**Kick-off: battery ride-on robot**

We supply a large toy retailer that reopens our prices every year. It wants a child's battery ride-on in the form of a transforming robot: a standing figure, styled as a sports car that has turned into a robot, on a low wheeled base. The child stands behind the figure and drives with hand controls. The figure itself need not change shape.

Volume is 20,000 a year. Factory cost, with charger and remote but without tooling, should stay under 95 euros.

**What it must do**
- Carry a rider of up to 35 kg, and stand a rearward pull of 150 N on one handgrip.
- Run from 12 V with 24 W of drive power, for one hour per charge.
- Travel at 2 to 3 km/h on level, hard, dry floors, indoors and on patios.
- Turn round in a hallway 1.3 m wide.
- Let an adult change the hand height by at least 70 mm without tools. One careless pull must not release it.
- Brake itself when the child lets go or the power fails, and refuse to drive while charging.
- Let an adult take over by remote from across the room.
- Have lights and sound.

**Limits**
- No more than 860 mm long, 620 mm wide and 1,200 mm high at its highest setting.
- No more than 17 kg, so that one adult can lift it.
- EN 71-1 and EN 62115. Gaps round turning wheels must be under 5 mm or over 12 mm.
- Batteries and motors can be changed without taking the figure apart.

**Who makes it**
We have our own moulding hall, tool room, press shop and assembly lines. Nearby suppliers cover foundry work, machining, sheet and tube fabrication, blow moulding, extrusion, powder metal, rubber, wire forming, circuit assembly, painting and plating.

## Design

**What the child does to it**

I measure y rearward and z up from the floor. Three cases size the toy.

- Standing: 35 kg of rider on 16.3 kg of toy. If the rear axle takes the whole rider and half the toy, each wheel carries (343 + 80) / 2 = 212 N.
- Pulling: 150 N rearward on one grip. At the highest setting the hand is 871 mm above the floor.
- Rolling: with 4 % rolling resistance assumed, 51 kg needs about 20 N.

**A figure hung on a steel mast**

The shells could carry the pull. It would then cross the screwed seams of legs and pelvis, and a waist that has to slide. I give the load one steel path and let the shells be covers with walls of about 2 to 2.5 mm.

Two 20 mm square leg tubes rise at y = 20, 204 mm apart, from two rails. A pull on one grip also twists the figure, so the nearer leg takes 150/2 + 150 × 110/204 = 156 N at the hip. At the leg's upper bolt this makes 76 N m, or about 150 MPa in a 1.2 mm wall.

The rail is worse off. It sees 93 N m, and at the first screw hole behind the mast its section modulus is about 540 mm³, which gives 172 MPa. S235 yields at 235 MPa.

The front casters' bushes take 13.2 mm out of the rail's 20 mm top and bottom walls. The stamped cheeks that hold each leg therefore run on past the bush before they hand over the moment.

**Keeping the rider ahead of the axle**

The 620 mm width lets the drive wheels stand beside the deck, so the axle can lie under the rider's heels, at y = 378. A heel stop starts at y = 400 and keeps the rider's weight near y = 320. Two swivel casters carry the front at y = 72.

A child who leans back can still rear the toy. Two small casters hang 21 mm above the floor at y = 643 to catch it. Farther back they would catch better, but the foot of a ramp limits the tail: here they clear one of about 4°.

**Steering without a steering gear**

One driven axle with steered front wheels needs a linkage and a wide turn. Two separately driven wheels need neither. Run against each other, they spin the toy about the middle of the axle. The farthest point is a toe, 563 mm away, so it turns in 1.13 m.

**Getting 12 W to the floor**

Each wheel has a brushed 12 V, 12 W motor. At 8,300 rpm it needs a reduction of about 105:1. Three spur stages give 58/12 × 56/12 × 56/12 = 105. The modules grow with the torque: 0.6, 0.8 and 1.25.

At 80 % efficiency the rated wheel torque is 0.014 × 105 × 0.8 = 1.18 N m. On a fitted tyre of 86 mm radius the two wheels push 27 N, against the 20 N needed, and 67 N at the drivers' current limit. A worm gear would help to hold the toy on a slope. At about 45 % efficiency it would push only 15 N, so it loses.

The motor pinion is sintered steel, and the plastic gears alternate between acetal and nylon. The case is glass-filled nylon. It hangs on the axle, and one screw into the rail, 116 mm away, holds it with 2.86/0.116 = 25 N at the peak.

The axle is one fixed 12 mm bar of C45 through both rails. The wheel load lies 117.5 mm outside the rail, so the stress is 212 × 117.5/170 = 147 MPa. The wheels run on acetal bushes. At 79 rpm and 212/(12 × 35) = 0.5 MPa, ball bearings would only add cost.

**A waist that sets the hand height**

Sliding the handlebars alone would need a lock for each, or a yoke inside the chest. I slide the whole torso instead: arms, head and handlebars ride on a 30 mm sleeve over a 20 mm post. This lifts the head too, to about 1,080 mm, which the height limit allows.

Two acetal bushes line the sleeve, so its seam and coated inside need not fit the post. Four holes 24 mm apart give 72 mm of adjustment, one step down from the height drawn and two up. A step of 40 mm down would bring the abdomen within 5 mm of the pelvis, where it could crush a finger.

The locking pin enters the post by 7 mm, but its knob pulls only 5 mm. The adult must first unscrew it; two turns back it off by another 3 mm. Tightened again, the same knob takes up the slide's play. A spring pushes with (165 − 81.5) × 0.55 = 46 N at the second hole from below, about the torso's estimated weight, so a freed torso settles toward that hole instead of dropping to the bottom.

**Shells for 20,000 a year**

Blow moulding makes large hollow bodies cheaply, but not crisp facets with screw bosses inside. At this volume injection moulds pay. The figure is ABS; chassis, deck and wheels are PP; the lamp lenses are PC.

Legs, pelvis and abdomen split into front and rear halves, with bosses and screw wells along the draw, so these moulds need no slides. All their screw heads face backward. Only the hood, wings, helmet, mask and belly relief get silver paint, and only the visor and wheel caps are chrome plated.

The frame is mostly stock square tube, sawn, drilled, welded and powder coated. It needs no large tools, and its thin walls help the 17 kg limit.

**Power, brakes and wiring**

A 12 V, 9 Ah lead-acid block lies low under the deck. Lithium cells would save much of its 2.6 kg, but the mass limit does not demand it and the cost aim speaks against it.

Each grip has a spring-centred rocker for its own side's wheel. Letting go drops a relay that puts the motor across a resistor. A dead battery or a plugged-in charger drops it as well, without firmware. The controller under the deck carries the receiver for the remote. A second board in the chest runs speaker and lamps.

Battery and motor leads stay in the base. One five-core loom climbs inside the left leg, with a slack loop above the pelvis for the height travel. The handlebars are open tubes, so the rocker leads drop through with their plugs on.

**Building it and getting back in**

The base comes first: frame into chassis, casters, axle, gearmotors, wheels, electrics and deck. Then the mast is bolted in and the legs and pelvis close round it. The spring and torso slide onto the post, and a cross pin above them stops the travel. Hood and fairings go on last.

Four screws free the deck plate over battery and controller. Three free each fairing, over wheel and gearmotor. The figure stays whole.

**Check against the brief**

- Rider, 35 kg: met in the axle, at 147 MPa standing in the middle and about 190 MPa with the rider 80 mm to one side; normalised C45 yields at 340 MPa. The deck plate is to be load-tested.
- Grip pull, 150 N: to be tested, with the welds. The worst rail section is safe at 172 MPa. At the lower bolts a leg's two cheeks see 84 N m on about 540 mm³, or 156 MPa. DC01 is sure to bear only 140 MPa, so they are stamped from S235, like the tubes.
- 12 V and 24 W: met, with two 12 W motors.
- One hour: to be tested. At 2.8 A the nameplate of a 4.5 Ah battery gives 1.6 h, but lead-acid yields less at that current; I would expect 40 to 60 minutes. The 9 Ah block gives at least 40 × 9/4.5 = 80 minutes. Boards, lights and sound draw up to 0.5 A on top and spring brakes would draw 0.2 A, which leaves 80 × 2.8/3.5 = 64 minutes.
- Speed: met by calculation, 2.6 km/h.
- Turning: met, 1.13 m.
- Hand height: met, 72 mm. The release is to be tested: after a pull alone the pin still stands 2 mm in its hole, but 0.8 mm of that is chamfer, so the clamp has to hold as well. A pull of 6 mm would leave only 1 mm, nearly all chamfer, and 5 + 3 still frees the 7 mm.
- Self-braking: to be tested on the level, and missed on a slope, where it slows the toy but does not hold it. Each motor also needs a spring brake that current releases. Its torque has to be worked out for the steepest ramp, and then its size and its place on the motor. Held off, the two may draw 0.2 A together at most.
- No driving on charge: met by the jack's break contact.
- Remote: not shown. The receiver has its place, but the override is firmware, which the model leaves out; it has to be written, and the range tested. Lights: met, with two lamps. Sound: speaker and amplifier are there, but the tunes are still to be programmed.
- Size: met, about 852 long, 546 wide and 1,079 mm high at the upper stop.
- Mass: to be weighed. The pieces add up to about 16.3 kg. That leaves 0.7 kg for the spring brakes and for longer rails at the front. At the full 17 kg the axle's stress would rise by 1 %.
- Wheel gaps: met at the drive wheels' arches, with 14 mm. Missed at the front casters, where about 9 mm lies between the wheel and the stem's head above it: they must give way to a type with under 5 or over 12 mm there. The shoulder wheels are trim and don't turn: two keys hold each on its spigot. Their gap is 4 mm round the top, but below the wheel's axis the arch runs straight down, and the gap widens through 5 to 12 mm, where a turning wheel could trap a finger. The standards as a whole are to be tested, including the waist gap, which closes as an adult lowers the torso. At the lower stop the abdomen stays about 16 mm above the pelvis.
- Service: met.
- Cost: not costed. A priced parts list, with charger, remote and spring brakes, has to be set against the 95 euros before release. A lead-acid block, brushed motors, plain bearings and stock tube serve it.

Three weak spots remain. Lawns and long climbs can trip the motor fuses. These hold 1.5 A against the motor's rated 1.4 A, and less when warm, so their size has to be worked out for the heat under the deck. A child who hangs back with a steady 150 N has his weight about 326 mm behind his feet at the highest setting, beyond the tail casters, so that needs a tipping test. If he stands on his heels at the stop, it lies at 400 + 326 = 726; with the toy's 16.3 kg at about 235, the common centre of gravity is at (343 × 726 + 160 × 235)/503 = 570. Tail casters at y = 568 would touch the floor at 555 when swung forward, and he would go over them. At 643 they touch at 630. That leaves 60 mm, of which the tilt until they land takes about 20, and it asks for gentle ramps. The figure also stands ahead of the front casters, so an empty toy pushed from behind can rock forward onto its toes: there its stability is missed. The front casters must move forward on longer rails, into feet with open soles. How far has to be worked out with the spring brakes' torque, and proved by a push on the grips. The model that follows lacks this move, the new front casters and the spring brakes, and all three hold up its release.

design.py (build123d, millimetres) builds the pieces and their assembly, and ends with product, the parts list, where each made piece names the folder of its shop programs. Its other words: bodies: what moves as one, the first standing still; joins: how the copies of a body hold; joints: a tree, each at 0 in the pose drawn; stops: copies that meet at the end of a range; couples: gears, screws, belts and cables; rolls: how it runs on the floor; springs: their two ends; cables: drawn only; order: each copy with the way it comes from, and how far; show: about six seconds of the product at work; along: threaded on before the wire is fixed; carries: the load of its use; yearly: how many are made in a year; spec: the ratings, loads, sizes and flows of such a product; drives: what moves each axis; tools: tool points with their payload. Part 1 of 4:

FILE: design.py
"""Ride-on robot with a car-hood chest: a moulded figure on a steel frame, two driven wheels, and a waist that sets its height."""

import math
from collections import namedtuple
from functools import cache
from itertools import combinations

from build123d import *


# The robot faces -y and its left is +x. Body shells are drawn in the product's axes, legs, feet and arms about their own middle.
X, Y, Z = 0, 1, 2
FRONT, REAR, UPPER, LOWER, OUTER, INNER = -1, 1, 1, -1, 1, -1
SIDES = (1, -1)
DRAFT = 1
WALL, PANEL_WALL, CHASSIS_WALL = 2, 2.5, 3
EDGE_BREAK = 1


def both(*corners):
    """Corners, and their mirror images across x = 0."""
    return [(side * c[0], *c[1:]) for side in SIDES for c in corners if c[0] or side > 0]


def twin(block):
    """A block, and its mirror image across x = 0."""
    return [block, [(-c[0], *c[1:]) for c in block]]


def level(z, *plan):
    return [(x, y, z) for x, y in plan]


def oblong(u0, u1, v0, v1):
    return [(u0, v0), (u1, v0), (u1, v1), (u0, v1)]


# ---------------------------------------------------------------- main sizes
LEG_X, SPLIT_Y = 102, 20
AXLE_Y, AXLE_Z, WHEEL_D = 378, 84, 168
SKIRT_Z, SILL_Z, FLOOR_Z, CUFF_Z, DECK_Z = 25, 62, 74, 87, 125
SOLE_Z, TONGUE_Z = 35, 52
CHEST_Z, HOOD_Z = 698, 716
ARM_X, ARM_SPLIT_Z = 177, 628
SHOULDER_Y, SHOULDER_Z, SHOULDER_WHEEL_D = 110, 774, 144
HEAD_Y, BROW_Z, FACE_Y, COWL_Z = 50, 946, 18, 844
BACK_Y, BACK_FACE = 150, 160
TAIL_Y, TAIL_TOP, BAY_X = 548, 122, 32  # the wall that bears jack and fuse, and half the width of its bay

# ---------------------------------------------------------------- styling: corners (x, y, z) of the faceted volumes
# Each volume runs on to its shell's parting face with draft, so nothing is undercut
# The backs of legs, pelvis, abdomen and head follow their fronts
LEG_BLOCKS = [
    both(*level(127, (31, -38), (54, -6), (54, 62), (30, 82)), *level(185, (32, -41), (56, -8), (56, 63), (31, 83))),  # ankle
    both(*level(170, (34, -44), (58, -9), (58, 64), (33, 86)), (35, -57, 278), (61, -14, 268), (61, 80, 284), (38, 98, 280),
         (58, -8, 300), (30, -36, 322), (42, -14, 340), (46, 30, 346), (30, 66, 326)),  # shin
    both((11, -68, 174), (11, -68, 261), (14, -62, 279), (25, -50, 276), (23, -46, 176), (11, -56, 158), (20, -40, 156)),  # shin ridge
    *twin([(66, 12, 262), (66, 12, 205), (66, 52, 262), (66, 52, 205), (40, -8, 280), (40, -8, 186), (40, 66, 280), (40, 66, 186), (57, -4, 274), (57, -4, 192)]),  # calf pods
    both(*level(290, (20, -50), (31, -38), (31, 42)), *level(385, (22, -58), (34, -44), (34, 44))),  # knee
    both((16, -80, 371), (16, -80, 319), (10, -71, 297), (21, -70, 378), (22, -68, 316), (16, -56, 294), (24, -50, 378), (24, -50, 316)),  # knee guard
    [*level(376, (-31, -72), (18, -72), (-46, -52), (-46, 30), (-30, 50), (18, 50)), *level(450, (-31, -72), (18, -72), (-45, -52), (-45, 30), (-30, 50), (18, 50)),
     *level(459, (-28, -60), (16, -60), (-39, -48), (-39, 28), (16, 44)), *level(345, (-24, -52), (14, -52), (-40, -36), (-40, 28), (14, 44))],  # thigh
    [*level(373, (9, -75), (35, -75), (54, -46), (54, 20), (34, 50), (9, 50)), *level(453, (9, -76), (35, -76), (54, -47), (54, 20), (34, 51), (9, 51)),
     *level(476, (12, -50), (33, -50), (45, -34), (45, 20), (30, 44), (12, 44)), *level(346, (12, -50), (32, -50), (44, -36), (44, 20), (30, 42), (12, 42))],  # thigh armour
    both(*level(430, (6, -48), (26, -32), (26, 41)), *level(481, (6, -47), (25, -31), (25, 40))),  # hip joint
    [*level(367, (-47, -26), (-47, 26), (-36, -30), (-36, 26)), *level(358, (-45.5, -26), (-45.5, 26), (-36, -30), (-36, 26))],  # tab on the inner thigh
]
LEG_PANELS = [
    (oblong(-5, 4, 380, 440), -4),  # thigh slot
    ([(-2.5, 442.5), (1.5, 442.5), (3, 445.5), (1.5, 448.5), (-2.5, 448.5), (-4, 445.5)], 2),  # stud over it
    ([(40, 382), (48, 376), (48, 426), (40, 426)], -3.5),  # armour slot
    ([(40, 439), (48, 439), (48, 450), (40, 444)], -3.5),
    *[(oblong(x, x + 1.5, 427.5, 437.5), -0.9) for x in (40, 46.5)],  # slider in it
    (oblong(37, 43, 457, 466), -0.9),
    *[(outline, -0.9) for outline in twin([(37, 134), (50, 134), (50, 160), (37, 162)])],  # ankle hatches
    *[(outline, -2) for outline in twin([(45, 282), (51, 280), (51, 299), (45, 302)])],  # shin vents
    *[(outline, -0.9) for z in range(208, 256, 10) for outline in twin(oblong(59.5, 64, z, z + 6))],  # calf louvres
    *[(outline, 1.2) for outline in twin(oblong(26, 29.5, 322, 348))],  # knee pistons
    (both((8, 281), (15, 289), (15, 292)), -0.9),
]

FOOT_BLOCKS = [
    both(*level(46, (34, -150), (73, -103), (77, -20), (66, 3)), *level(58, (30, -134), (64, -100), (68, -22), (60, 1))),  # sole
    both((20, -171, 55), (18, -138, 100), (20, -54, 140), (20, -49, 140), (30, -132, 88), (33, -49, 130), (36, -152, 48), (41, -49, 60), (22, -171, 40)),  # toe plate
    both((38, -118, 58), (57, -98, 56), (49, -58, 96), (49, -49, 96), (61, -49, 58)),  # instep
    both(*level(84, (42, -60), (46, -2)), *level(56, (56, -60), (57, 0))),  # heel
    both((7, -80, 136), (7, -70, 154), (7, -58, 155), (10, -82, 126), (10, -56, 140)),  # lug
]
FOOT_PANELS = [(outline, -0.9) for outline in twin([(39, -108), (49, -99), (49, -86), (39, -93)])]

CHASSIS_BLOCKS = [
    both(*level(32, (200, 6), (227, 50), (246, 285)), *level(SILL_Z, (196, 8), (222, 50), (242, 280))),  # sills
    both(*level(SILL_Z, (160, 200), (160, 520))),  # waist between the wheels
    both(*level(FLOOR_Z, (115, 7.5), (115, 520))),  # floor under the rails
    both(*level(FLOOR_Z, (168, 14), (168, 112), (120, 130))),  # roof over the casters
    *twin(level(CUFF_Z, (128, 11), (190, 11), (194, 60), (170, 96), (128, 96))),  # seats of the cuffs
    both(*level(SILL_Z, (238, 476), (234, 625), (170, 677)), *level(36, (240, 475), (237, 628), (172, 681))),  # tail
    both(*level(CUFF_Z, (129, 498), (129, 671))),  # seat of the deck cover
    *twin([*level(160, (228, 506), (228, 522), (200, 506), (200, 530)), *level(124, (234, 502), (231, 540), (194, 502), (194, 556))]),  # tail lamps
    *twin(level(TONGUE_Z, (LEG_X - 47, -82), (LEG_X + 47, -82), (LEG_X + 47, 30), (LEG_X - 47, 30))),  # tongues under the feet
]

DECK_BLOCKS = [
    both(*level(DECK_Z, (120, 70), (120, TAIL_Y - 6)), *level(TAIL_TOP, (118, TAIL_Y)), *level(112, (126, 66), (126, TAIL_Y - 6))),  # deck surround
    *twin([*level(TAIL_TOP + 1, (BAY_X, TAIL_Y - 10), (116, TAIL_Y - 10)), *level(110, (BAY_X, 665), (108, 665)), *level(108, (122, TAIL_Y - 10), (122, 655))]),  # guards of the bay
    *twin([*level(115, (14, -30), (24, -44), (140, -44), (206, -14), (208, 62), (176, 104), (14, 104)),
           *level(DECK_Z, (24, -24), (30, -35), (138, -35), (197, -6), (198, 56), (170, 94), (24, 94))]),  # ankle cuffs
    both((13, 14, 174), (13, 66, 174), (33, 2, 150), (35, 74, 146), (20, -16, 140), (12, -22, 112), (30, 110, 124)),  # hump between the legs
    both((19, -42, 92), (12, -23, 106), (19, -8, 106)),  # step under the hump
]

FAIRING_BLOCKS = [
    [(146, 194, 208), (181, 212, 184), (183, 163, 64), (133, 146, 64), (133, 152, 144), (130, 300, 64), (131, 300, 150), (172, 300, 200), (150, 290, 214)],  # front of the blade
    [*level(243, (193, 292), (200, 292)), *level(249, (193, 300), (200, 300), (193, 314), (200, 314))],  # tab on the fender
    [(x, y, z) for x in (164, 178) for y, z in ((318, 240), (332, 252), (362, 261), (414, 266))],  # panel on the blade
    [*level(217, (139, 274), (139, 404), (152, 274), (152, 404)), *level(228, (146, 282), (146, 398), (152, 282), (152, 398))],  # step inside the blade
    *[[(160, y, z), (218, y, z), (160, 300, z), (218, 300, z), (160, y - 3, z - 7), (218, y - 3, z - 7)] for y, z in zip(range(170, 216, 9), range(76, 168, 18))],  # louvres
]
BLADE_FLANKS = [(147, 199, 206), (179, 226, 186), (183, 226, 64), (129, 200, 64), (130, 200, 150), (153, 256, 310), (172, 262, 310), (159, 406, 310),
                (169, 406, 310), (169, 412, 280), (131, 470, 150), (184, 470, 200), (129, 490, 64), (186, 490, 64)]
BLADE_CROWN = [[(x, y, z + rise) for y, z in ((180, 192), (250, 230), (320, 258), (400, 282), (520, 300))] for x, rise in ((110, 16), (162, 0), (200, -34))]
FENDER_FLANKS = [(217, 150, 64), (227, 150, 64), (206, 262, 280), (218, 262, 280), (172, 320, 280), (164, 290, 64), (240, 290, 64),
                 (231, 300, 280), (228, 480, 280), (164, 496, 64), (172, 480, 280), (236, 494, 64)]
FENDER_CROWN = [
    [(140, 120, 180), (140, 230, 230), (140, 330, 248), (140, 440, 240), (140, 540, 204)],
    [(204, 120, 180), (204, 230, 230), (204, 330, 248), (204, 440, 240), (204, 540, 204)],
    [(226, 120, 120), (226, 230, 188), (226, 330, 214), (226, 440, 208), (226, 540, 170)],
    [(256, 120, 30), (256, 230, 110), (256, 330, 150), (256, 440, 146), (256, 540, 104)],
]
FENDER_VENT = [(207, 306), (221, 336), (219, 352), (207, 346)]
ARCH_R, SHOULDER_ARCH_R = 100, 76

COLLAR_PLAN = both((21, -90), (59, -52), (60, 46), (36, 70))
COLLAR_TOP = 615
PELVIS_BLOCKS = [
    both(*level(493, (66, -66), (108, -64), (130, -32), (130, 26), (112, 58)), *level(511, (66, -66), (108, -64), (130, -32), (130, 26), (112, 58)),
         *level(519, (62, -57), (103, -55), (121, -28), (121, 24), (106, 51)), *level(485, (62, -58), (103, -56), (123, -28), (123, 24), (106, 52))),  # hip plates
    *twin([*level(505, (72, -48), (92, -46), (108, -16), (108, 28), (62, 42), (62, -48)), *level(515, (62, 42), (62, -48)),
           *level(526, (86, -46), (92, -46), (108, -16), (108, 28), (86, 35)),
           *level(532, (92, -30), (102, -10), (102, 24), (92, 28))]),  # upper plates
    both(*level(514, (31, -107), (70, -69), (70, 60), (40, 84)), *level(520, (28, -100), (64, -66), (64, 56), (38, 78)), (30, -106, 468),
         (56, -82, 472), (52, 60, 470), (34, 82, 470), (70, -69, 486)),  # belt
    both((23, -117, 510), (21, -116, 466), (26, -108, 518), (30, -104, 464), (31, -100, 516), (13, -78, 426), (22, -60, 426),
         (22, 40, 426), (36, 66, 464), (40, -70, 462)),  # buckle and crotch
    both(*level(480, (53, -28), (53, 40)), *level(450, (53, -26), (53, 38)), *level(432, (46, -10), (46, 30))),  # hip sockets
    [*level(500, *COLLAR_PLAN), *level(COLLAR_TOP, *COLLAR_PLAN)],  # collar
]
PELVIS_PANELS = [
    *[(outline, 1.6) for outline in twin([(36, 476), (63, 484), (63, 509), (36, 507)])],  # belt vents
    *[(outline, -1.5) for x in range(41, 58, 5) for outline in twin(oblong(x, x + 3, 487, 503))],
    *[(outline, -0.9) for outline in twin([(7, 474), (9.5, 474), (17, 505), (14.5, 505)])],
    *[(outline, -0.9) for outline in twin(oblong(15.5, 20, 503, 505.5))],
    (oblong(-8.5, 8.5, 473, 475.5), -0.9),
    (oblong(-9, 9, 431, 435), -0.9),
]

ABDOMEN_BLOCKS = [
    both(*level(695, (52, -123), (108, -79), (117, -40), (117, 62), (78, 100)), *level(626, (52, -114), (107, -76), (115, -36), (115, 58), (76, 97)),
         (50, -108, 584), *level(566, (40, -102), (70, -60), (72, 54), (44, 82))),
    both((5, -129, 690), (5, -127, 673), (8, -118, 693), (8, -116, 669)),  # clasp
    *twin([*level(694, (112, -66), (122, -56), (122, -20), (90, -50)), *level(656, (112, -66), (122, -56), (122, -20), (90, -50)), (114, -56, 648)]),  # side ribs
    *twin([(57, -121.5, 691), (105, -84, 691), (105, -80.5, 626), (57, -113.5, 626), (57, -109.5, 597)]),  # frames of the lamps
    *twin([(106, -82, 625), (52, -119, 592), (105, -79, 610), (48, -113, 572), (47, -116, 584), (60, -100, 604)]),  # bars under them
]
RELIEF_Y = -101
RELIEF_SEAT = both((48, 664), (49, 630), (38, 572))
LAMP_Y = -74
LAMP_WINDOW = [(65, 604), (99, 626), (99, 685), (65, 685)]
KNOB_RECESS_Y, KNOB_RECESS = 49, oblong(-36, 36, 650, 705)
LENS_BLOCKS = [[(66, -101, 606.5), (98, -78, 627), (98, -82, 684), (66, -107, 684)]]
LENS_PANELS = [([(68, z), (96, z + 2), (96, z + 5), (68, z + 3)], 1.5) for z in range(628, 678, 8)]
RELIEF_BLOCKS = [  # the face on the abdomen, in flat facets
    both((32, -112, 654), (38, -108, 610), (34, -105, 575)),  # plate
    both((34, -119, 657), (35, -119, 653)),  # top bar
    *twin([(31, -119, 656), (35, -119, 656), (37.5, -113, 609), (41.5, -113, 609)]),  # side bars
    *twin([(37.5, -112.8, 611), (41.5, -112.8, 611), (33, -107, 575), (37, -107, 575)]),
    both((25, -117, 648), (24, -116, 638), (4, -118, 628), (2, -120, 648)),  # brow
    *twin([(3, -117, 619), (25, -114, 628), (26, -113, 609), (3, -116, 598)]),  # cheeks
    *twin([(7, -117, 633), (12, -116, 635), (12, -116, 622), (7, -117, 620)]),  # eyes
    *twin([(15, -114, 601), (29, -113, 606), (31, -111, 595), (18, -112, 589)]),  # jaw blocks
    *twin([(2, -114, 595), (10, -113, 593), (16, -110, 578), (4, -112, 576)]),  # fangs
    *twin([(24, -111, 586), (28.5, -111, 589), (24, -108, 577), (20.5, -108, 578)]),  # pistons
]
RELIEF_PANELS = [
    (oblong(-0.6, 0.6, 631, 647), -0.6),  # seam of the brow
    *[(outline, -0.7) for outline in twin([(19, 598.5), (26.5, 601.5), (27.5, 598), (20, 595)])],  # slots in the jaw blocks
    *[(outline, -0.7) for outline in twin([(6, 579.5), (12, 580.5), (11.5, 582), (6, 581)])],  # and in the fangs
]
ABDOMEN_PANELS = [*[(outline, -0.9) for outline in twin([(18, 677), (44, 673), (44, 683), (18, 682)])]]

BUMPER_BLOCKS = [
    both(*level(706, (0, -166), (74, -155), (134, -126), (172, -101), (194, -62), (197, 28)),
         *level(HOOD_Z, (0, -156), (70, -147), (132, -120), (168, -97), (191, -60), (195, 26))),  # splitter
    both(*level(HOOD_Z, (160, 0), (160, BACK_Y + 5), (151, BACK_FACE + 2))),  # floor
    *twin([(181, -78, 743), (192, -72, 743), (193, -40, 743), (189, -40, 743), (177, -84, 716), (193, -76, 714), (194, -20, 716), (192, -20, 716)]),  # canards
    *twin([(141, -119, 724), (163, -105, 724), (161, -102, 724), (139, -116, 724), (128, -127, 708), (172, -100, 708)]),  # corner blades
    both(*level(737, (0, -140), (50, -127), (130, -88), (130, -60)), *level(716, (0, -143), (52, -130), (131, -90), (131, -58))),  # intake wall
    both((0, -128, 770), (44, -114, 771), (128, -70, 782), (128, -62, 784), (0, -84, 790), *level(730, (0, -131), (46, -117), (129, -74), (129, -60))),  # upper wall
    both(*level(726, (0, -151), (48, -139), (48, -110))),  # middle step
    *twin([(37, -146, 746), (40, -145, 746), (37, -110, 756), (40, -109, 756), (68, -150, 712), (74, -148, 712), (66, -110, 712)]),  # struts
]
BUMPER_WINDOW = oblong(82, 108, 742, 762)  # (x, z), over each intake
BUMPER_RECESSES = [oblong(183, 190, 721, 739), [(143, 712), (160, 712), (158, 721), (145, 721)]]  # in canard and corner blade
HOOD_NOSE = both(*level(HOOD_Z + 1, (0, -170), (40, -155), (142, -106), (230, -58), (230, BACK_Y - 2)), (0, -168, 760),
                 (38, -152, 760), (135, -86, 785), (226, 30, 910), (226, BACK_Y - 4, 910))
HOOD_FLANKS = [  # plans of the fender's side, from the bumper up
    level(HOOD_Z - 2, (112, -136), (153, -103), (178, -60), (194, 22), (212, 160)),
    level(790, (106, -114), (141, -81), (167, -42), (189, 30), (210, 160)),
    level(912, (70, -80), (104, -50), (138, -8), (176, 52), (206, 160)),
]
HOOD_CREASES = [
    [(0, -190, 733), (0, -125, 785), (0, -58, 843), (0, 30, 862), (0, 180, 866)],
    [(44, -175, 735), (33, -116, 785), (22, -56, 842), (22, 30, 861), (22, 180, 865)],
    [(128, -125, 753), (124, -62, 798), (118, -8, 833), (134, 56, 868), (166, 180, 897)],
    [(138, -122, 755), (136, -60, 804), (131, -8, 840), (154, 58, 876), (196, 180, 908)],
    [(166, -120, 724), (172, -58, 776), (180, -4, 818), (192, 60, 858), (208, 180, 888)],
    [(240, -120, 640), (240, -58, 690), (240, -4, 735), (240, 60, 778), (240, 180, 822)],
]
INTAKE_W, BACK_OPENING_Z = 138, 836
COWL_PLAN = both((20, -33), (50, -17), (92, 32), (120, 132))
HOOD_BLEND = 5
HOOD_SPINE, SPINE_H = both((25, -180), (51, -78), (49, -10)), 1
HOOD_SCOOP, SCOOP_DEPTH = [(50, -76), (115, -19), (131, 24), (146, 90), (90, 90), (47, -10)], 3.5
ARCH_LIP_W, ARCH_LIP_H = 7, 1.5
COWL_GRILLE = [oblong(x, x + 2, 130.8, 133.5) for x in range(-101, 100, 5)]  # on the cowl's rear wall
HOOD_CROWN = [[(-x, y, z) for x, y, z in line] for line in HOOD_CREASES[:0:-1]] + HOOD_CREASES
BACK_BLOCKS = [both(*[(x, BACK_Y + 4, z) for x, z in ((158, 718), (158, 846), (90, 862))], *[(x, BACK_FACE, z) for x, z in ((150, 718), (150, 839), (88, 854))])]

ARM_BLOCKS = [
    both((32, -58, 648), (23, -58, 664), (32, 90, 667), (21, 90, 684), (27, 110, 662), (17, 110, 675), (32, 90, 624),
         (21, 90, 610), (27, 110, 626), (32, -58, 616), (23, -58, 604)),  # forearm
    both((33, -78, 646), (24, -78, 661), (33, -40, 648), (24, -40, 662), (33, -78, 603), (25, -78, 593), (33, -44, 601), (25, -44, 592), (30, 16, 618), (20, 16, 610)),  # cuff
    both((28, -92, 643), (20, -92, 654), (28, -92, 605), (20, -92, 596), (28, -60, 643), (20, -60, 654), (28, -60, 605), (20, -60, 596)),  # wrist
    both((35.5, -80, 636), (35.5, -66, 636), (35.5, -80, 612), (35.5, -66, 612)),  # cuff clasps
]
ARM_PANELS = [
    (both((13, -24), (15, 52)), 1.2),  # hatch
    *[(oblong(x - 2, x + 2, -20, 48), 2.1) for x in (-7.5, 0, 7.5)],  # its ribs
    *[(oblong(-1.5 + x, 1.5 + x, 58, 80), -0.9) for x in (-9, 0, 9)],
]
ARM_RECESS = oblong(24, 72, 632, 645)  # (y, z), in the outer flank
FIST_Y = -93
FIST_BLOCKS = [
    both((22, -135, 634), (22, -135, 589), (23, -100, 635), (23, -100, 589)),
    both((19, -126, 643), (19, -126, 626), (19, -102, 644), (19, -102, 626)),  # thumb
]
FIST_PANELS = [(oblong(-20, 20, z, z + 9), 1.8) for z in range(591, 630, 11)]  # fingers
FIST_RECESS = oblong(-129, -112, 603, 629)  # (y, z), in each flank

WING_X, WING_LEAN, WING_BEVEL = 104, 0.146, 3.5
WING_BLOCKS = [[(241, 128, 933), (274, 152, 933), (269, 196, 916), (238, 200, 908), (215, 66, 750), (242, 72, 738), (236, 98, 705),
                (210, 94, 714), (262, 200, 850), (229, 204, 850), (243, 128, 715), (210, 136, 718)]]
LINER_BLOCKS = [
    [(WING_X + WING_LEAN * z - 2.6, y, z) for _, y, z in WING_BLOCKS[0]],
    [(232, 140, 920), (229, 192, 906), (222, 198, 852), (209, 78, 752), (205, 99, 726), (205, 130, 728)],
]
LINER_PANELS = [([(y, 908), (y + 3, 908), (y - 13, 852), (y - 16, 852)], -0.9) for y in (144, 153)]

HELMET_BAND = [(0, 73), (11, 73), (13, 66), (22, 66), (25, 77)]  # (x, radius about the ears)
HELMET_LOBE = [(25, 77), (43, 65), (55, 34)]
HELMET_HALF_W = 57
HEAD_BLOCKS = [
    both(*level(958, (53, FACE_Y), (55, 64), (42, 100), (18, 110)), *level(896, (53, FACE_Y), (55, 62), (42, 100), (18, 110)), *level(858, (32, FACE_Y), (32, 62), (19, 82))),  # skull
    both(*[(x, y, z) for x, y in ((16, 21), (29, 34), (29, 66), (16, 79)) for z in (COWL_Z + 0.55, 870)]),  # neck
    *twin([(66, 38, 944), (66, 62, 944), (66, 50, 956), (66, 44, 888), (66, 56, 888), (46, 30, 948), (46, 70, 948), (46, 50, 966), (46, 38, 884), (46, 62, 884)]),  # ear plates
    *twin([(76, 45, 936), (76, 55, 936), (76, 45, 920), (76, 55, 920), (56, 42, 939), (56, 58, 939), (56, 42, 917), (56, 58, 917)]),  # ear studs
    *twin([(27, 26, 1016), (27, 52, 1023), (27, 86, 1021), (40, 36, 1008), (42, 58, 1020), (42, 90, 1017), (50, 46, 990), (50, 70, 1002),
           (48, 92, 1002), (27, 100, 1000), (50, 60, 960), (36, 100, 960), (27, 60, 960)]),  # swept tips of the lobes
    both((4, 0, 1022), (4, 12, 1027), (4, 24, 1028), (5, 4, 996), (5, 60, 1008)),  # fin
    *[block for r, x in ((26, 59), (20, 61.5)) for block in twin([(x + 0.6, HEAD_Y, BROW_Z + 4), *[
        (x - step * 12, HEAD_Y + (r + step) * math.cos(math.radians(a)), BROW_Z + (r + step) * math.sin(math.radians(a))) for a in range(10, 180, 20) for step in (0, 1)]])],  # arcs over the ears
]
HEAD_PANELS = [
    *[(outline, -0.9) for outline in twin(oblong(60, 63, 893, 938))],  # grooves in the ear plates
    *[(outline, -0.9) for z in (922, 929, 936) for outline in twin(oblong(48.5, 51.5, z, z + 4))],  # temples
]
LOBE_LINES, LOBE_LINE_DEPTH = [oblong(29, 53, 950.5, 952.5), oblong(41, 44.5, 964, 1000)], 0.7  # (x, z): over the brow, and up the lobe
VENT_R, VENT_ANGLES, VENT_W = (30, 52), range(24, 85, 12), 2.6
VISOR_SEAT = both((47.5, 947), (47.5, 915), (16, 903))
VISOR_BLOCKS = [
    both(*level(944.5, (0, -19), (30, -13), (46, 8)), (0, -21, 905), (15, -19, 905), (31, -13, 911), (46, 8, 917)),
    both((10, -25, 944.5), (7, -23, 933)),  # nose bridge
]
MASK_BLOCKS = [
    both((14, -25, 899), (42, -8, 908), (53, 14, 918), (52, 14, 892), (36, -8, 872), (16, -19, 858), (32, 14, 858)),  # cheeks
    both((11, -32, 898), (12, -35, 883), (10, -27, 857), (20, -23, 898), (22, -23, 880), (16, -17, 856), (8, -25, 902)),  # mouth guard
]
MASK_PANELS = [*[(outline, -1.5) for outline in twin(oblong(2.4, 5, 861, 880))], *[(outline, -0.9) for outline in twin([(25, 880), (33, 880), (33, 892), (25, 889)])]]
CREST_Y = -2
CREST_BLOCKS = [both((3, -22, 1030), (5.5, -16, 1030), (3, -31, 968), (5.5, -25, 966))]

# ---------------------------------------------------------------- fasteners
Screw = namedtuple("Screw", "d head head_h clear pilot boss well")
LARGE = Screw(4.2, 8, 3.4, 4.5, 3.4, 8.4, 10)  # pan-head tapping screws
SMALL = Screw(2.9, 5.5, 2.4, 3.2, 2.35, 6, 7)
SMALL_IN_HARD = SMALL._replace(pilot=2.45)  # in PC and glass-filled nylon
BOSS_DRAFT, WELL_WALL, WELL_FLOOR, SPIGOT = 0.5, 1.8, 2.5, 1.5
STEEL_PILOT, SMALL_STEEL_PILOT = 3.3, 2.3  # in a tube's wall they hold as sheet-metal screws

# ---------------------------------------------------------------- steel frame
TUBE, SLEEVE, STEM_SIZE, BAR, TUBE_CORNER = 20, 30, 25, 15, 2
TUBE_WALL, POST_WALL, HIP_WALL = 1.2, 1.5, 2
RAIL_TOP, RAIL_FRONT, RAIL_END = FLOOR_Z + TUBE, 8, 657
CROSS_Y = (146, 354)
CHEEK_T, CHEEK_PLAY, CHEEK_CORNER = 1.5, 0.15, 3  # the play is set in the welding jig, and leaves room for the coats
CHEEK_OUTLINE = [(RAIL_FRONT, 78), (126, 78), (126, 92), (46, 122), (32, 205), (RAIL_FRONT, 205)]  # (y, z): it reaches past the caster's bush
CHEEK_X = TUBE / 2 + CHEEK_PLAY + CHEEK_T
MAST_BOLT_Z, MAST_BOLT_HOLE = (140, 195), 5.5
HIP_Z = 502
NOTCH, NOTCHES, OVERTRAVEL = 24, (-1, 0, 1, 2), 1  # the four heights; the slide runs a little past the outer two
TRAVEL = (NOTCHES[0] * NOTCH - OVERTRAVEL, NOTCHES[-1] * NOTCH + OVERTRAVEL)  # at its lower end the abdomen stays over 12 above the pelvis
POST_Z, POST_TOP, SLEEVE_Z, SLEEVE_TOP = HIP_Z + TUBE / 2, 805, 596, 742
GUIDE_L, GUIDE_BORE, GUIDE_WALL, GUIDE_RIBS, GUIDE_FLANGE, GUIDE_FLANGE_T = 22, 20.5, 1.8, 27.4, 35, 2.5  # the bushes in the sleeve's ends
BARB_AT, BARB_CATCH, BARB_W, BARB_H, BARB_HOLE = 12, 9.7, 3.6, 0.5, 6  # from the sleeve's end: its hole, and the barb's face
SLIDE_ENDS = (SLEEVE_Z - GUIDE_FLANGE_T, SLEEVE_TOP + GUIDE_FLANGE_T)
STOP_PIN_D, STOP_PIN_L = 5, 26
STOP_PIN_Z = (SLIDE_ENDS[0] + TRAVEL[0] - STOP_PIN_D / 2, SLIDE_ENDS[1] + TRAVEL[1] + STOP_PIN_D / 2)
SPRING_WIRE, SPRING_D, SPRING_COILS, SPRING_FREE = 2, 33, 10, 165  # 0.55 N/mm: it bears the torso's weight at the second hole from below, so that nothing drops
SPRING_L = SLIDE_ENDS[0] - POST_Z
LOCK_Z, LOCK_PIN_D, LOCK_DEPTH, LOCK_STROKE = 664, 6, 7, 5  # a pull alone doesn't free the pin: the knob is first unscrewed
CLAMP_D, CLAMP_PITCH, CLAMP_TURNS = 12, 1.5, 2
WELD_NUT_AF, WELD_NUT_H, WELD_NUT_COLLAR = 19, 10, 14.8  # DIN 929 M12
STUB_Z, STUB_L = 653, 185
CHEST_BAR_L, CHEST_BAR_Y = 220, SPLIT_Y - (SLEEVE + BAR) / 2
STEM_Z, CROSS_BAR_Y = 712, 135
HANDLE_X, HANDLE_FRONT, HANDLE_Y, HANDLE_TOP, HANDLE_D, HANDLE_BEND = 110, 115, 205, 846, 22, 44
HANDLE_Z = STEM_Z + (STEM_SIZE + TUBE) / 2
BEAM_L = 400
GRIP_D, GRIP_L, GRIP_Z, GRIP_PLAY, GRIP_SCREW_Z, GRIP_SCREW_SEAT = 29, 86, 780, 0.3, 794, 13.3
ROCKER_D, ROCKER_PANEL, ROCKER_KEY = 20, 2, (2, 0.7)  # round rocker switch: its hole, its panel, and the width and height of its key
Caster = namedtuple("Caster", "y d w trail height race")
CASTER_TOP = FLOOR_Z - CHASSIS_WALL
CASTER = Caster(72, 50, 18, 18, CASTER_TOP, 36)
TAIL_CASTER = Caster(643, 35, 14, 13, 50, 28)  # 21 above the floor: it catches a rearing, and clears the foot of a ramp up to 4 degrees
CASTER_STEM, CASTER_STEM_L, CASTER_BORE, CASTER_BUSH_D, CASTER_BUSH_L = 10, 30, 10.2, 13, 25  # grip-ring stem 10 x 30: a caster pulls out from below

# ---------------------------------------------------------------- drive: heights are from the gear case's inner face
AXLE_D, AXLE_BORE, AXLE_HALF = 12, 12.3, 256
CASE_X, CASE_FLOOR, CASE_H, CASE_WALL, LID_T = 175, 2.5, 26.5, 2, 2.5
CASE_R, CASE_NOSE_R, TORQUE_ARM = 40, 12, 116
CASE_SCREWS = both((21.5, -88), (30, 29.5))
STAGES = [(0.6, 12, 58), (0.8, 12, 56), (1.25, 12, 56)]  # module, pinion, wheel; from the motor on
SHIFT, BACKLASH = 0.35, 0.16
CENTRES = [module * (pinion + wheel) / 2 for module, pinion, wheel in STAGES]
MOTOR_AT, FIRST_AT, SECOND_AT = -sum(CENTRES), -sum(CENTRES[1:]), -CENTRES[2]
RATIO = math.prod(wheel / pinion for _, pinion, wheel in STAGES)
FIRST_Z, SECOND_Z, OUTPUT_Z = (3.5, 9.5, 17.5), (10.5, 17.5, 25.5), (18, 25.5)
PIN_D, PIN_L, PIN_Z = 4, 32, -2
PIN_SEAT, GEAR_BORE = 4.1, 4.2
DRIVE_HEX, DRIVE_HEX_TOP = 28, 52
MOTOR_D, MOTOR_L, MOTOR_SHAFT, MOTOR_HOLES = 27.7, 38, 2.3, 16  # RS-385 can motor

# ---------------------------------------------------------------- wheels
WHEEL_X, WHEEL_W, WHEEL_WALL, WEB_Z, HUB_Z = 210, 50, 3, 37, 4
BAND_T, BAND_W, BAND_Z, BAND_LIP = 4, 43, -2, 1.5
GROOVE_W, GROOVE_DEPTH, BAND_GROOVES, SHOULDER_GROOVES = 2, 0.8, (8, 18, 28), 36  # treads: round the band, and across a shoulder wheel
STRETCH = 0.021  # tyre bands are moulded so much under their seats
BUSH_AF, BUSH_FLANGE_D, BUSH_FLANGE_T, LEAD_IN = 15.5, 24, 2, 0.6
CAP_D, CAP_SCREW_R, SPOKES = 138, 26, 12  # flat forked spokes
WASHER_T = 2.5  # ISO 7089 M12
CLIP_X, CLIP_GROOVE, CLIP_GROOVE_W, CLIP_T = WHEEL_X + WEB_Z + BUSH_FLANGE_T + WASHER_T + 0.3, 9, 1.2, 1.1  # DIN 6799 size 9
SHOULDER_X, SHOULDER_W, SHOULDER_WEB, SHOULDER_CAP_D = 168, 34, 21, 116
SPIGOT_D, SPIGOT_X, KEY_SCREW_X, SHOULDER_HUB = 26, 152, 160, (-3.7, 40)
KEY_W, KEY_L = 4, 5  # two keys on each spigot keep the shoulder wheel from turning

# ---------------------------------------------------------------- electrics
BATTERY = (151, 94, 65)  # 12 V 9 Ah block on its side, 6.3 tabs
BATTERY_PLAY, PAD_T = 1, 1.2  # a foam pad under the strap takes up the block's tolerance; it is 2 thick, and drawn as the strap presses it
BATTERY_Z, BATTERY_Y = RAIL_TOP - PAD_T - BATTERY[Z], 262
BAY_W, BAY_L = BATTERY[X] + BATTERY_PLAY, BATTERY[Y] + BATTERY_PLAY
BATTERY_WELL = oblong(-BAY_W / 2, BAY_W / 2, BATTERY_Y - BAY_L / 2, BATTERY_Y + BAY_L / 2)
STRAP_L, STRAP_W, STRAP_T, STRAP_CORNER, STRAP_Y = 220, 18, 1.2, 3, 244
BOARD_T, BOARD_STANDOFF = 1.6, 6
CONTROLLER, CONTROLLER_AT, CONTROLLER_HOLES = (130, 80), (0, 444), both((60, -35), (60, 35))
CONTROLLER_PLUGS = {"supply": (0, 25), "left motor": (50, 0), "right motor": (-50, 0), "loom": (24, -30.5), "jack": (-14, 30.5)}  # right-angle JST VH and XH, mouths at the edge
SOUND_PLUGS = {"loom": (18, -24), "left lamp": (4, -24), "right lamp": (-8, -24), "left grip": (29, -8), "right grip": (29, 6),
               "button": (18, 24), "speaker": (6, 24), "switch": (18, -15)}  # upright JST XH; button and speaker PH, switch VH
SWITCH_PLUG_PITCH, SWITCH_PLUG_H = 3.96, 11  # JST VH
LAMP_PLUG, LAMP_LEDS, PLUG_H = (0, 0), [(0, -8), (0, 8)], 7
SOUND_BOARD, SOUND_BOARD_AT, SOUND_BOARD_HOLES = (70, 60), (-52, 76), both((30, -25), (30, 25))
LAMP_BOARD, LAMP_AT, LAMP_HOLES = (22, 48), (82, 654), [(0, -19), (0, 19)]
JACK_AT, FUSE_AT = (-14, 103), (14, 103)  # (x, z) on the tail's wall
SWITCH_HOLE, JACK_HOLE, FUSE_HOLE, BUTTON_HOLE = (19.2, 12.9), 8.2, 12.2, 12.2
SPEAKER_D, SPEAKER_AT, SPEAKER_EARS = 50, (0, 800), 60
SWITCH_AT, BUTTON_AT = both((58, 812))[::-1]  # (x, z) on the back cover, between the rider's hands
LOOM_D, LOOM_PORT, LOOM_PORT_D, LAMP_PORT, LAMP_PORT_D = 5, (50, 33), 14, (41, 16), 10
LOOM_CLIP_AT, LOOM_CLIP_DROP, LOOM_CLIP_T = (68, HIP_Z), 9, 1.2
DECK_PLATE = (109, 190, 488)  # half width, front, rear; its side walls stand on the rails
HEEL_STOP = [(400, DECK_Z), (424, 148), (432, 148), (482, DECK_Z)]  # (y, z): it keeps the rider's weight ahead of the axle
HEEL_STOP_X = 92
TREAD_PITCH, TREAD_H, DECK_RIB_PITCH, DECK_RIB_Z = 14, 1.5, 20, 104

# ---------------------------------------------------------------- screw places: (u, v) across the screw and where the two pieces meet along it
TUBE_BACK = SPLIT_Y + TUBE / 2
LEG_JOINTS = [((-40, 200), -6), ((40, 200), -6), ((-24, 400), -38), ((24, 436), -42)]
LEG_MOUNTS = [((0, 260), TUBE_BACK), ((0, 418), TUBE_BACK)]
PELVIS_JOINTS = [((0, 448), -62), ((-46, 575), -32), ((46, 575), -32)]
PELVIS_MOUNTS = [(spot, TUBE_BACK) for spot in both((22, HIP_Z))]
ABDOMEN_JOINTS = [(spot, -86) for spot in both((25, 679))] + [(spot, -64) for spot in both((80, 600))]
ABDOMEN_MOUNTS = [(spot, SPLIT_Y + BAR / 2) for spot in both((80, STUB_Z))]
RELIEF_JOINTS = [((0, 640), RELIEF_Y), ((-14, 612), RELIEF_Y), ((14, 612), RELIEF_Y)]
LENS_JOINTS = [((LAMP_AT[0] + u, LAMP_AT[1] + v), LAMP_Y) for u, v in LAMP_HOLES]
TANG_W, TANG_T, TANG_Y = 22, 3, -66
ARM_JOINTS = [((0, 76), 650)]
ARM_MOUNTS = [((0, SPLIT_Y), STUB_Z - BAR / 2)]
WRIST_SPOT = (0, TANG_Y)
FOOT_JOINTS = [(spot, TONGUE_Z) for spot in both((30, -20), (36, -70))]
DECK_JOINTS = [(spot, CUFF_Z) for spot in both((166, 50), (60, 604))]
FAIRING_LUGS = [((122.5, y), SILL_Z) for y in (226, 450)]
FAIRING_JOINTS = [((196, 184), SILL_Z)]
RAIL_SCREW_Y, PLATE_SCREW_Y = (180, 424, 516, 604), (208, 470)
CHEST_MOUNTS = [(spot, HOOD_Z) for spot in both((100, CHEST_BAR_Y))]
BEAM_MOUNTS = [(spot, SHOULDER_Z - BAR / 2) for spot in both((134, SHOULDER_Y))]
HOOD_JOINTS = [((0, -142), 753)]  # from below, ahead of the abdomen
HOOD_MOUNTS = [(spot, SHOULDER_Z + BAR / 2) for spot in both((96, SHOULDER_Y))]  # from above, behind the head
BACK_MOUNTS = [(spot, SHOULDER_Y + BAR / 2) for spot in both((75, SHOULDER_Z))]
WING_JOINTS = [((168, 900), 251), ((150, 836), 241), ((106, 738), 225)]
NECK_AF, NECK_FLANGE, NECK_SEAT = 34, 51, COWL_Z + 0.5 + WALL
NECK_JOINTS = [(spot, COWL_Z) for spot in both((9, HEAD_Y))]
HEAD_JOINTS = [(spot, HEAD_Y - 6) for spot in both((28, 890))] + [(spot, 12) for spot in both((36, 972))]
VISOR_JOINTS = [(spot, FACE_Y) for spot in both((34, 930))]
MASK_JOINTS = [(spot, FACE_Y) for spot in both((40, 898))]
CREST_JOINTS = [((0, 974), CREST_Y), ((0, 986), CREST_Y)]

MESH_X, MESH_Z, MESH_PITCH, MESH_HOLE = (77, 120), (720.5, 726.5, 732.5), 7, 4.6


# ---------------------------------------------------------------- faceted shells


def dot(a, b):
    return a[0] * b[0] + a[1] * b[1] + a[2] * b[2]


def place(axis, along, u, v):
    """The point at `along` on an axis; u and v are the other two coordinates, in the order x, y, z."""
    point = [u, v]
    point.insert(axis, along)
    return tuple(point)


def way(axis, side=1):
    return place(axis, side, 0, 0)


def across(point, axis):
    return tuple(c for k, c in enumerate(point) if k != axis)


def floor(axis, along, outline):
    return [place(axis, along, u, v) for u, v in outline]


def rim_of(points):
    """The convex outline round points in a plane, anticlockwise."""
    def chain(run):
        kept = []
        for p in run:
            while len(kept) > 1 and (kept[-1][0] - kept[-2][0]) * (p[1] - kept[-2][1]) - (kept[-1][1] - kept[-2][1]) * (p[0] - kept[-2][0]) < 1e-6:
                kept.pop()
            kept.append(p)
        return kept[:-1]
    return chain(sorted(set(points))) + chain(sorted(set(points), reverse=True))


def clipped(polygon, normal, limit):
    """What is left of a polygon behind a plane."""
    heights = [dot(p, normal) - limit for p in polygon]
    kept = []
    for k, (p, h) in enumerate(zip(polygon, heights)):
        q, g = polygon[k - 1], heights[k - 1]
        if h * g < 0 and min(abs(h), abs(g)) > 1e-7:
            kept.append(tuple(a + (b - a) * g / (g - h) for a, b in zip(q, p)))
        if h <= 1e-7:
            kept.append(p)
    return kept


def sheet(normal, distance, size=3000):
    plane = Plane(Vector(normal) * distance, z_dir=normal)
    return [tuple(plane.origin + plane.x_dir * u + plane.y_dir * v) for u, v in oblong(-size, size, -size, size)]


def trimmed(planes):
    """The solid that lies behind all planes (normal, distance); None if nothing does."""
    faces = []
    for plane in planes:
        polygon = sheet(*plane)
        for other in planes:
            if other is not plane and polygon:
                polygon = clipped(polygon, *other)
        polygon = [p for k, p in enumerate(polygon) if math.dist(p, polygon[k - 1]) > 1e-5]
        if len(polygon) > 2:
            faces.append(Face(Wire.make_polygon(polygon)))
    return Solid(Shell(faces)) if len(faces) > 3 else None


def fused(solids):
    solids = [s for s in solids if s]
    return Part(solids[0].fuse(*solids[1:]).solids()) if len(solids) > 1 else solids[0]


class Styling:
    """The outside of a moulding, or of two that meet at a parting plane square to `axis` (`lean` tilts it with height).
    blocks: faceted volumes by their corners, each run out to the parting with draft.
    panels: for each side, (outline, height) raised on the facet under it, or sunk if negative.
    pockets: for each side, recesses by the corners of their floor."""

    def __init__(self, axis, parting, blocks, panels=None, pockets=None, wall=WALL, lean=0, edge=EDGE_BREAK):
        self.axis, self.parting, self.blocks, self.wall, self.lean, self.edge = axis, parting, blocks, wall, lean, edge
        self.panels, self.pockets = panels or {}, pockets or {}

    def face(self, side, parting, past=0):
        """The parting plane, as the back of what lies on that side."""
        normal = Vector(way(self.axis, -side)) + Vector(0, 0, side * self.lean)
        return tuple(normal.normalized()), -side * parting / normal.length + past

    def facets(self, corners, side, parting, edge=0):
        """The planes of one block on one side of a parting, with its edges broken."""
        depths = [side * (c[self.axis] - parting - self.lean * c[Z]) for c in corners]
        if max(depths) <= 0:
            return None
        flat = [across(c, self.axis) for c in corners]
        outline = rim_of(flat)
        rim = sheet((0, 0, 1), 0)
        for (u0, v0), (u1, v1) in zip(outline, outline[1:] + outline[:1]):
            run = math.hypot(u1 - u0, v1 - v0)
            out = ((v1 - v0) / run, (u0 - u1) / run, 0)
            rim = clipped(rim, out, max(dot((*p, 0), out) + abs(h) * math.tan(math.radians(DRAFT)) for p, h in zip(flat, depths)))
        points = [c for c, h in zip(corners, depths) if h > 0] + [place(self.axis, parting + self.lean * v, u, v) for u, v, _ in rim]
        faces = [(tuple(f.normal_at()), f.center()) for f in ConvexPolyhedron(points, mode=Mode.PRIVATE).faces()]
        planes = [(n, dot(n, tuple(c))) for n, c in faces if n[self.axis] * side > 0]
        touching = [{p for p in points if abs(dot(p, n) - d) < 1e-4} for n, d in planes]
        for (a, on_a), (b, on_b) in combinations(zip(planes[:], touching), 2) if edge else ():
            if len(on_a & on_b) > 1 and dot(a[0], b[0]) < math.cos(math.radians(25)):
                normal = tuple((Vector(a[0]) + Vector(b[0])).normalized())
                planes.append((normal, dot(normal, min(on_a & on_b)) - edge * math.sqrt(1 - dot(a[0], b[0]))))
        return planes

    @cache
    def masses(self, side):
        return [planes for block in self.blocks if (planes := self.facets(block, side, self.parting, self.edge))]

    def facet_at(self, side, u, v):
        """The outermost facet over a spot."""
        height = lambda plane: side * self.meets(plane, u, v)
        return max((min(planes, key=height) for planes in self.masses(side)), key=height)

    def meets(self, plane, u, v, out=0):
        normal, distance = plane
        return (distance + out - dot(normal, place(self.axis, 0, u, v))) / normal[self.axis]

    def surface(self, side, u, v):
        return self.meets(self.facet_at(side, u, v), u, v)

    @cache
    def details(self, side):
        """The raised and the sunk volumes of one side, each as its planes and its back."""
        raised, floors, sunk = [], list(self.pockets.get(side, ())), []
        for outline, height in self.panels.get(side, ()):
            facet = self.facet_at(side, *(sum(c) / len(outline) for c in zip(*outline)))
            corners = [place(self.axis, self.meets(facet, u, v, height), u, v) for u, v in outline]
            if height > 0:
                raised.append(self.facets(corners, side, self.parting) + [(tuple(-c for c in facet[0]), self.wall / 2 - facet[1])])
            else:
                floors.append(corners)
        for corners in floors:
            mouth = side * (max(side * (c[self.axis] - self.lean * c[Z]) for c in corners) + 120)
            sunk.append(self.facets(corners, -side, mouth) + [self.face(-side, mouth)])
        return raised, sunk

    @cache
    def skin(self, side):
        """The filled outer shape on one side of the parting."""
        raised, sunk = self.details(side)
        body = fused([trimmed(planes + [self.face(side, self.parting)]) for planes in self.masses(side) + raised])
        return body.cut(*self.recesses(side)) if sunk else body

    @cache
    def room(self, side):
        """The hollow inside the skin; it is open at the parting. Ridges too narrow to core out, and shallow panel lines, stay in the wall."""
        rooms = []
        for planes in self.masses(side):
            if trimmed([(n, d - self.wall - 0.9) for n, d in planes] + [self.face(side, self.parting)]):
                rooms.append(trimmed([(n, d - self.wall) for n, d in planes] + [self.face(side, self.parting, 1)]))
        return fused(rooms).cut(*self.backs(side)) if self.backs(side) else fused(rooms)

    @cache
    def recesses(self, side):
        return [trimmed(planes) for planes in self.details(side)[1]]

    @cache
    def backs(self, side):
        """The walls behind pockets and deep panels."""
        deep = [True] * len(self.pockets.get(side, ())) + [height <= -1 for _, height in self.panels.get(side, ()) if height < 0]
        return [trimmed([(n, d + self.wall) for n, d in planes]) for planes, walled in zip(self.details(side)[1], deep) if walled]

    def shell(self, side):
        return self.skin(side).cut(self.room(side))

    def top(self, side, spot):
        """How far out the skin stands over a spot, pockets included."""
        floors = [self.meets(min(planes, key=lambda p: -side * self.meets(p, *spot) if p[0][self.axis] * side < 0 else math.inf), *spot) for planes in self.details(side)[1]]
        return side * min(side * h for h in [self.surface(side, *spot), *floors])

    @cache
    def air(self, side):
        """All that lies outside the skin on that side."""
        box = self.skin(side).bounding_box()
        planes = [(way(k, s), s * tuple(corner)[k] + 400) for k in (X, Y, Z) for s, corner in ((1, box.max), (-1, box.min))]
        return trimmed(planes + [self.face(side, self.parting, -0.2)]).cut(self.skin(side))

    def rooted(self, side, solids):
        """Bosses and ribs, ended in the wall that they grow from."""
        return fused(solids).cut(self.air(side))


def roof(lines, sink=0, base=0):
    """The volume under a crowned surface: splines from front to rear, joined side by side with a crease at each. sink: so far under it."""
    sections = []
    for i, line in enumerate(lines):
        points = []
        for j, point in enumerate(line):
            along = Vector(line[min(j + 1, len(line) - 1)]) - Vector(line[max(j - 1, 0)])
            normals = [(Vector(lines[k + 1][j]) - Vector(lines[k][j])).cross(along).normalized() for k in (i - 1, i) if 0 <= k < len(lines) - 1]
            normal = sum(normals, Vector()).normalized()
            shift = normal / normal.dot(normals[0]) if len(normals) > 1 else Vector(0, 0, 1 / normal.Z)
            points.append(Vector(point) - shift * sink)
        feet = [Vector(p.X, p.Y, base) for p in (points[-1], points[0])]
        sections.append(Wire([Edge.make_spline(points, parameters=list(range(len(points)))), *Wire.make_polygon([points[-1], *feet, points[0]], close=False).edges()]))
    return Solid.make_loft(sections, ruled=True)

def prism(axis, outline, start, end, taper=0):
    """An outline run along an axis from start to end, narrowing by taper degrees."""
    face = Face(Wire.make_polygon([place(axis, start, u, v) for u, v in outline]))
    run = Vector(way(axis, end - start))
    if not taper:
        return Solid.extrude(face, run)
    ahead, corners = run.normalized(), rim_of(outline)
    planes = [(tuple(-ahead), -start * tuple(ahead)[axis]), (tuple(ahead), end * tuple(ahead)[axis])]
    for (u0, v0), (u1, v1) in zip(corners, corners[1:] + corners[:1]):
        normal = tuple((Vector(place(axis, 0, v1 - v0, u0 - u1)).normalized() + ahead * math.tan(math.radians(taper))).normalized())
        planes.append((normal, dot(normal, place(axis, start, u0, v0))))
    return trimmed(planes)


def peg(axis, spot, start, end, d, taper=0):
    """A round of diameter d at start, run along an axis to end and widening by taper degrees."""
    plane = Plane(place(axis, start, *spot), z_dir=way(axis, 1 if end > start else -1))
    length = abs(end - start)
    if not taper:
        return Solid.make_cylinder(d / 2, length, plane)
    return Solid.make_cone(d / 2, d / 2 + length * math.tan(math.radians(taper)), length, plane)


LEG = Styling(Y, SPLIT_Y, LEG_BLOCKS, {FRONT: LEG_PANELS})
FOOT = Styling(Z, SOLE_Z, FOOT_BLOCKS, {UPPER: FOOT_PANELS})
RAIL_WAYS = [oblong(-116, 116, 480, TAIL_Y - 8), *twin(oblong(LEG_X - 13, LEG_X + 13, 530, RAIL_END + 3))]
CHASSIS = Styling(Z, SKIRT_Z, CHASSIS_BLOCKS, pockets={UPPER: [floor(Z, BATTERY_Z, BATTERY_WELL), *[floor(Z, FLOOR_Z, plan) for plan in RAIL_WAYS]]}, wall=CHASSIS_WALL)
DECK = Styling(Z, CUFF_Z, DECK_BLOCKS, wall=PANEL_WALL)
FAIRING = Styling(Z, SILL_Z, FAIRING_BLOCKS, wall=PANEL_WALL)
BLADE = Styling(Z, SILL_Z, [BLADE_FLANKS], wall=PANEL_WALL)
FENDER = Styling(Z, SILL_Z, [FENDER_FLANKS], wall=PANEL_WALL)
PELVIS = Styling(Y, SPLIT_Y, PELVIS_BLOCKS, {FRONT: PELVIS_PANELS})
ABDOMEN = Styling(Y, SPLIT_Y, ABDOMEN_BLOCKS, {FRONT: ABDOMEN_PANELS}, {
    FRONT: [floor(Y, RELIEF_Y, RELIEF_SEAT), *twin(floor(Y, LAMP_Y, LAMP_WINDOW))],
    REAR: [floor(Y, KNOB_RECESS_Y, KNOB_RECESS)]})
RELIEF = Styling(Y, RELIEF_Y, RELIEF_BLOCKS, {FRONT: RELIEF_PANELS}, wall=1.8, edge=0.4)
LENS = Styling(Y, LAMP_Y, LENS_BLOCKS, {FRONT: LENS_PANELS}, wall=1.8, edge=0)
COWL = Styling(Z, HOOD_Z, [], pockets={UPPER: [floor(Z, COWL_Z, COWL_PLAN)]}, wall=PANEL_WALL)
BUMPER = Styling(Z, CHEST_Z, BUMPER_BLOCKS, wall=PANEL_WALL)
HOOD = Styling(Z, HOOD_Z, [HOOD_NOSE], wall=PANEL_WALL, edge=0)
BACK = Styling(Y, BACK_Y, BACK_BLOCKS)
ARM = Styling(Z, ARM_SPLIT_Z, ARM_BLOCKS, {UPPER: ARM_PANELS})
FIST = Styling(Y, FIST_Y, FIST_BLOCKS, {FRONT: FIST_PANELS})
WING = Styling(X, WING_X, WING_BLOCKS, lean=WING_LEAN, edge=WING_BEVEL)
LINER = Styling(X, WING_X, LINER_BLOCKS, {INNER: LINER_PANELS}, lean=WING_LEAN)
HEAD = Styling(Y, HEAD_Y, HEAD_BLOCKS, {FRONT: HEAD_PANELS})
VISOR = Styling(Y, FACE_Y, VISOR_BLOCKS)
MASK = Styling(Y, FACE_Y, MASK_BLOCKS, {FRONT: MASK_PANELS}, {FRONT: [floor(Y, FACE_Y + 1, VISOR_SEAT)]})
CREST = Styling(Y, CREST_Y, CREST_BLOCKS, wall=1.8)
CREST_SEAT = Styling(Y, HEAD_Y, [], pockets={FRONT: [floor(Y, CREST_Y, oblong(-6.5, 6.5, 965, 1035))]})
HEEL_TREADS = [(outline, TREAD_H) for x in range(3, 60, 24) for outline in twin([(x, 421), (x + 8, 421), (x + 38, 403), (x + 30, 403)])]
PLATE = Styling(Z, RAIL_TOP, [both(*level(DECK_Z, (DECK_PLATE[0], DECK_PLATE[1]), (DECK_PLATE[0], DECK_PLATE[2]))), both(*[(HEEL_STOP_X, y, z) for y, z in HEEL_STOP])],
                {UPPER: HEEL_TREADS}, wall=CHASSIS_WALL)


# ---------------------------------------------------------------- moulded features; each works on the piece that is being built


def cut(*solids):
    add(list(solids), mode=Mode.SUBTRACT)


def pilot(axis, spot, mouth, end, screw=LARGE):
    """The cored hole in which a screw cuts its thread."""
    return peg(axis, spot, mouth, end, screw.pilot, -BOSS_DRAFT)


def add_bosses(style, side, joints, screw=LARGE):
    """Screw bosses from the wall to where they meet the other piece, cored down to the wall."""
    add(style.rooted(side, [peg(style.axis, spot, tip, tip + side * 200, screw.boss, BOSS_DRAFT) for spot, tip in joints]))
    wall_at = lambda spot: side * min(side * style.top(side, corner) for corner in polygon(4, screw.pilot, spot))
    cut(*[pilot(style.axis, spot, tip, wall_at(spot) - side * 0.8 * style.wall, screw) for spot, tip in joints])


def hollow_boss(axis, spot, tip, end):
    return peg(axis, spot, tip, end, LARGE.boss, BOSS_DRAFT).cut(pilot(axis, spot, tip, end))


def add_wells(style, side, mounts, joints=(), screw=LARGE):
    """Tubes that take a screw's head down to where the pieces meet; at joints a spigot centres the other half's boss."""
    axis, ends = style.axis, [*mounts, *((spot, meet - side * SPIGOT) for spot, meet in joints)]
    add(style.rooted(side, [peg(axis, spot, end, end + side * 200, screw.well + 2 * WELL_WALL, BOSS_DRAFT) for spot, end in ends]))
    cut(*well_holes(axis, side, mounts, joints, screw))


def well_holes(axis, side, mounts, joints, screw=LARGE):
    bores = [peg(axis, spot, meet + side * WELL_FLOOR, meet + side * 200, screw.well, BOSS_DRAFT) for spot, meet in [*mounts, *joints]]
    holes = [peg(axis, spot, meet - 3, meet + 3, screw.clear) for spot, meet in [*mounts, *joints]]
    return bores + holes + [peg(axis, spot, meet, meet - side * 2 * SPIGOT, screw.boss + 0.3, 10) for spot, meet in joints]


def side_recess(skin, axis, side, outline, depth=1):
    """A recess in a flank, with its floor along the facet; a slide forms it."""
    middle = place(axis, 0, *(sum(c) / len(outline) for c in zip(*outline)))
    point, normal = max(skin.find_intersection_points(Axis(middle, way(axis))), key=lambda hit: side * tuple(hit[0])[axis])
    at = tuple(point)[axis]
    return prism(axis, outline, at - side * 12, at + side * 12, -DRAFT).split(Plane(point - normal * depth, z_dir=normal))


def add_holes(axis, joints, d, reach=5):
    cut(*[peg(axis, spot, meet - reach, meet + reach, d) for spot, meet in joints])


def add_posts(axis, spots, root, tip, screw=SMALL, depth=9):
    """Free-standing screw bosses on a flat wall."""
    side = 1 if root > tip else -1
    add([peg(axis, spot, tip, root, screw.boss, BOSS_DRAFT) for spot in spots])
    cut(*[pilot(axis, spot, tip, tip + side * depth, screw) for spot in spots])


def add_ribs(style, side, outlines, edge):
    """Ribs from their free edge to the wall."""
    add(style.rooted(side, [prism(style.axis, outline, edge, edge + side * 150, -BOSS_DRAFT) for outline in outlines]))


def notch(style, side, outline, depth):
    """What a notch takes out of the rim of a shell."""
    return prism(style.axis, outline, style.parting - side, style.parting + side * depth, DRAFT)


def shifted(spots, by):
    return [(u + by[0], v + by[1]) for u, v in spots]


def polygon(sides, af, centre=(0, 0), turn=0):
    r = af / 2 / math.cos(math.pi / sides)
    return [(centre[0] + r * math.cos(a), centre[1] + r * math.sin(a)) for a in (math.radians(turn + (k + 0.5) * 360 / sides) for k in range(sides))]


def ring(r, count, first=0):
    return [(r * math.cos(a), r * math.sin(a)) for a in (math.radians(first + k * 360 / count) for k in range(count))]


def turned(outline, angle):
    c, s = math.cos(math.radians(angle)), math.sin(math.radians(angle))
    return [(u * c - v * s, u * s + v * c) for u, v in outline]


def lean(length, angle=BOSS_DRAFT):
    return length * math.tan(math.radians(angle))


def spun(profile):
    """A polygon of (radius, z), revolved about z."""
    return Solid.revolve(Face(Wire.make_polygon([(r, 0, z) for r, z in profile])), 360, Axis.Z)


def twin_solid(solid):
    return [solid, solid.mirror(Plane.YZ)]


def other_hand(make):
    with BuildPart() as part:
        add(make().mirror(Plane.YZ))
    return part.part


# ---------------------------------------------------------------- base
TAIL_RISE = [(500, SKIRT_Z - 1), (685, SKIRT_Z - 1), (685, SKIRT_Z + 13)]  # (y, z): the skirt clears the floor when the tail casters land
SILL_SCOOP = [(186, 36), (270, 40), (276, 55), (180, 55)]
BOARD_Z = FLOOR_Z + BOARD_STANDOFF


def paired(joints, x=0):
    """Screw places of a left piece whose middle is at x, and those of the right one."""
    return [((side * (x + u), v), meet) for side in SIDES for (u, v), meet in joints]


TONGUE_JOINTS = paired(FOOT_JOINTS, LEG_X)
RAIL_JOINTS = paired([((LEG_X, y), FLOOR_Z) for y in RAIL_SCREW_Y])


def sill_scoop():
    """The scoop in the sill's flank; a slide forms it."""
    flank = lambda y, z: 227 + (y - 50) * 19 / 238 - (z - 32) * 4.3 / 30
    return Styling(X, 290, [[(flank(y, z) - 1.3, y, z) for y, z in SILL_SCOOP]], edge=0).skin(INNER)
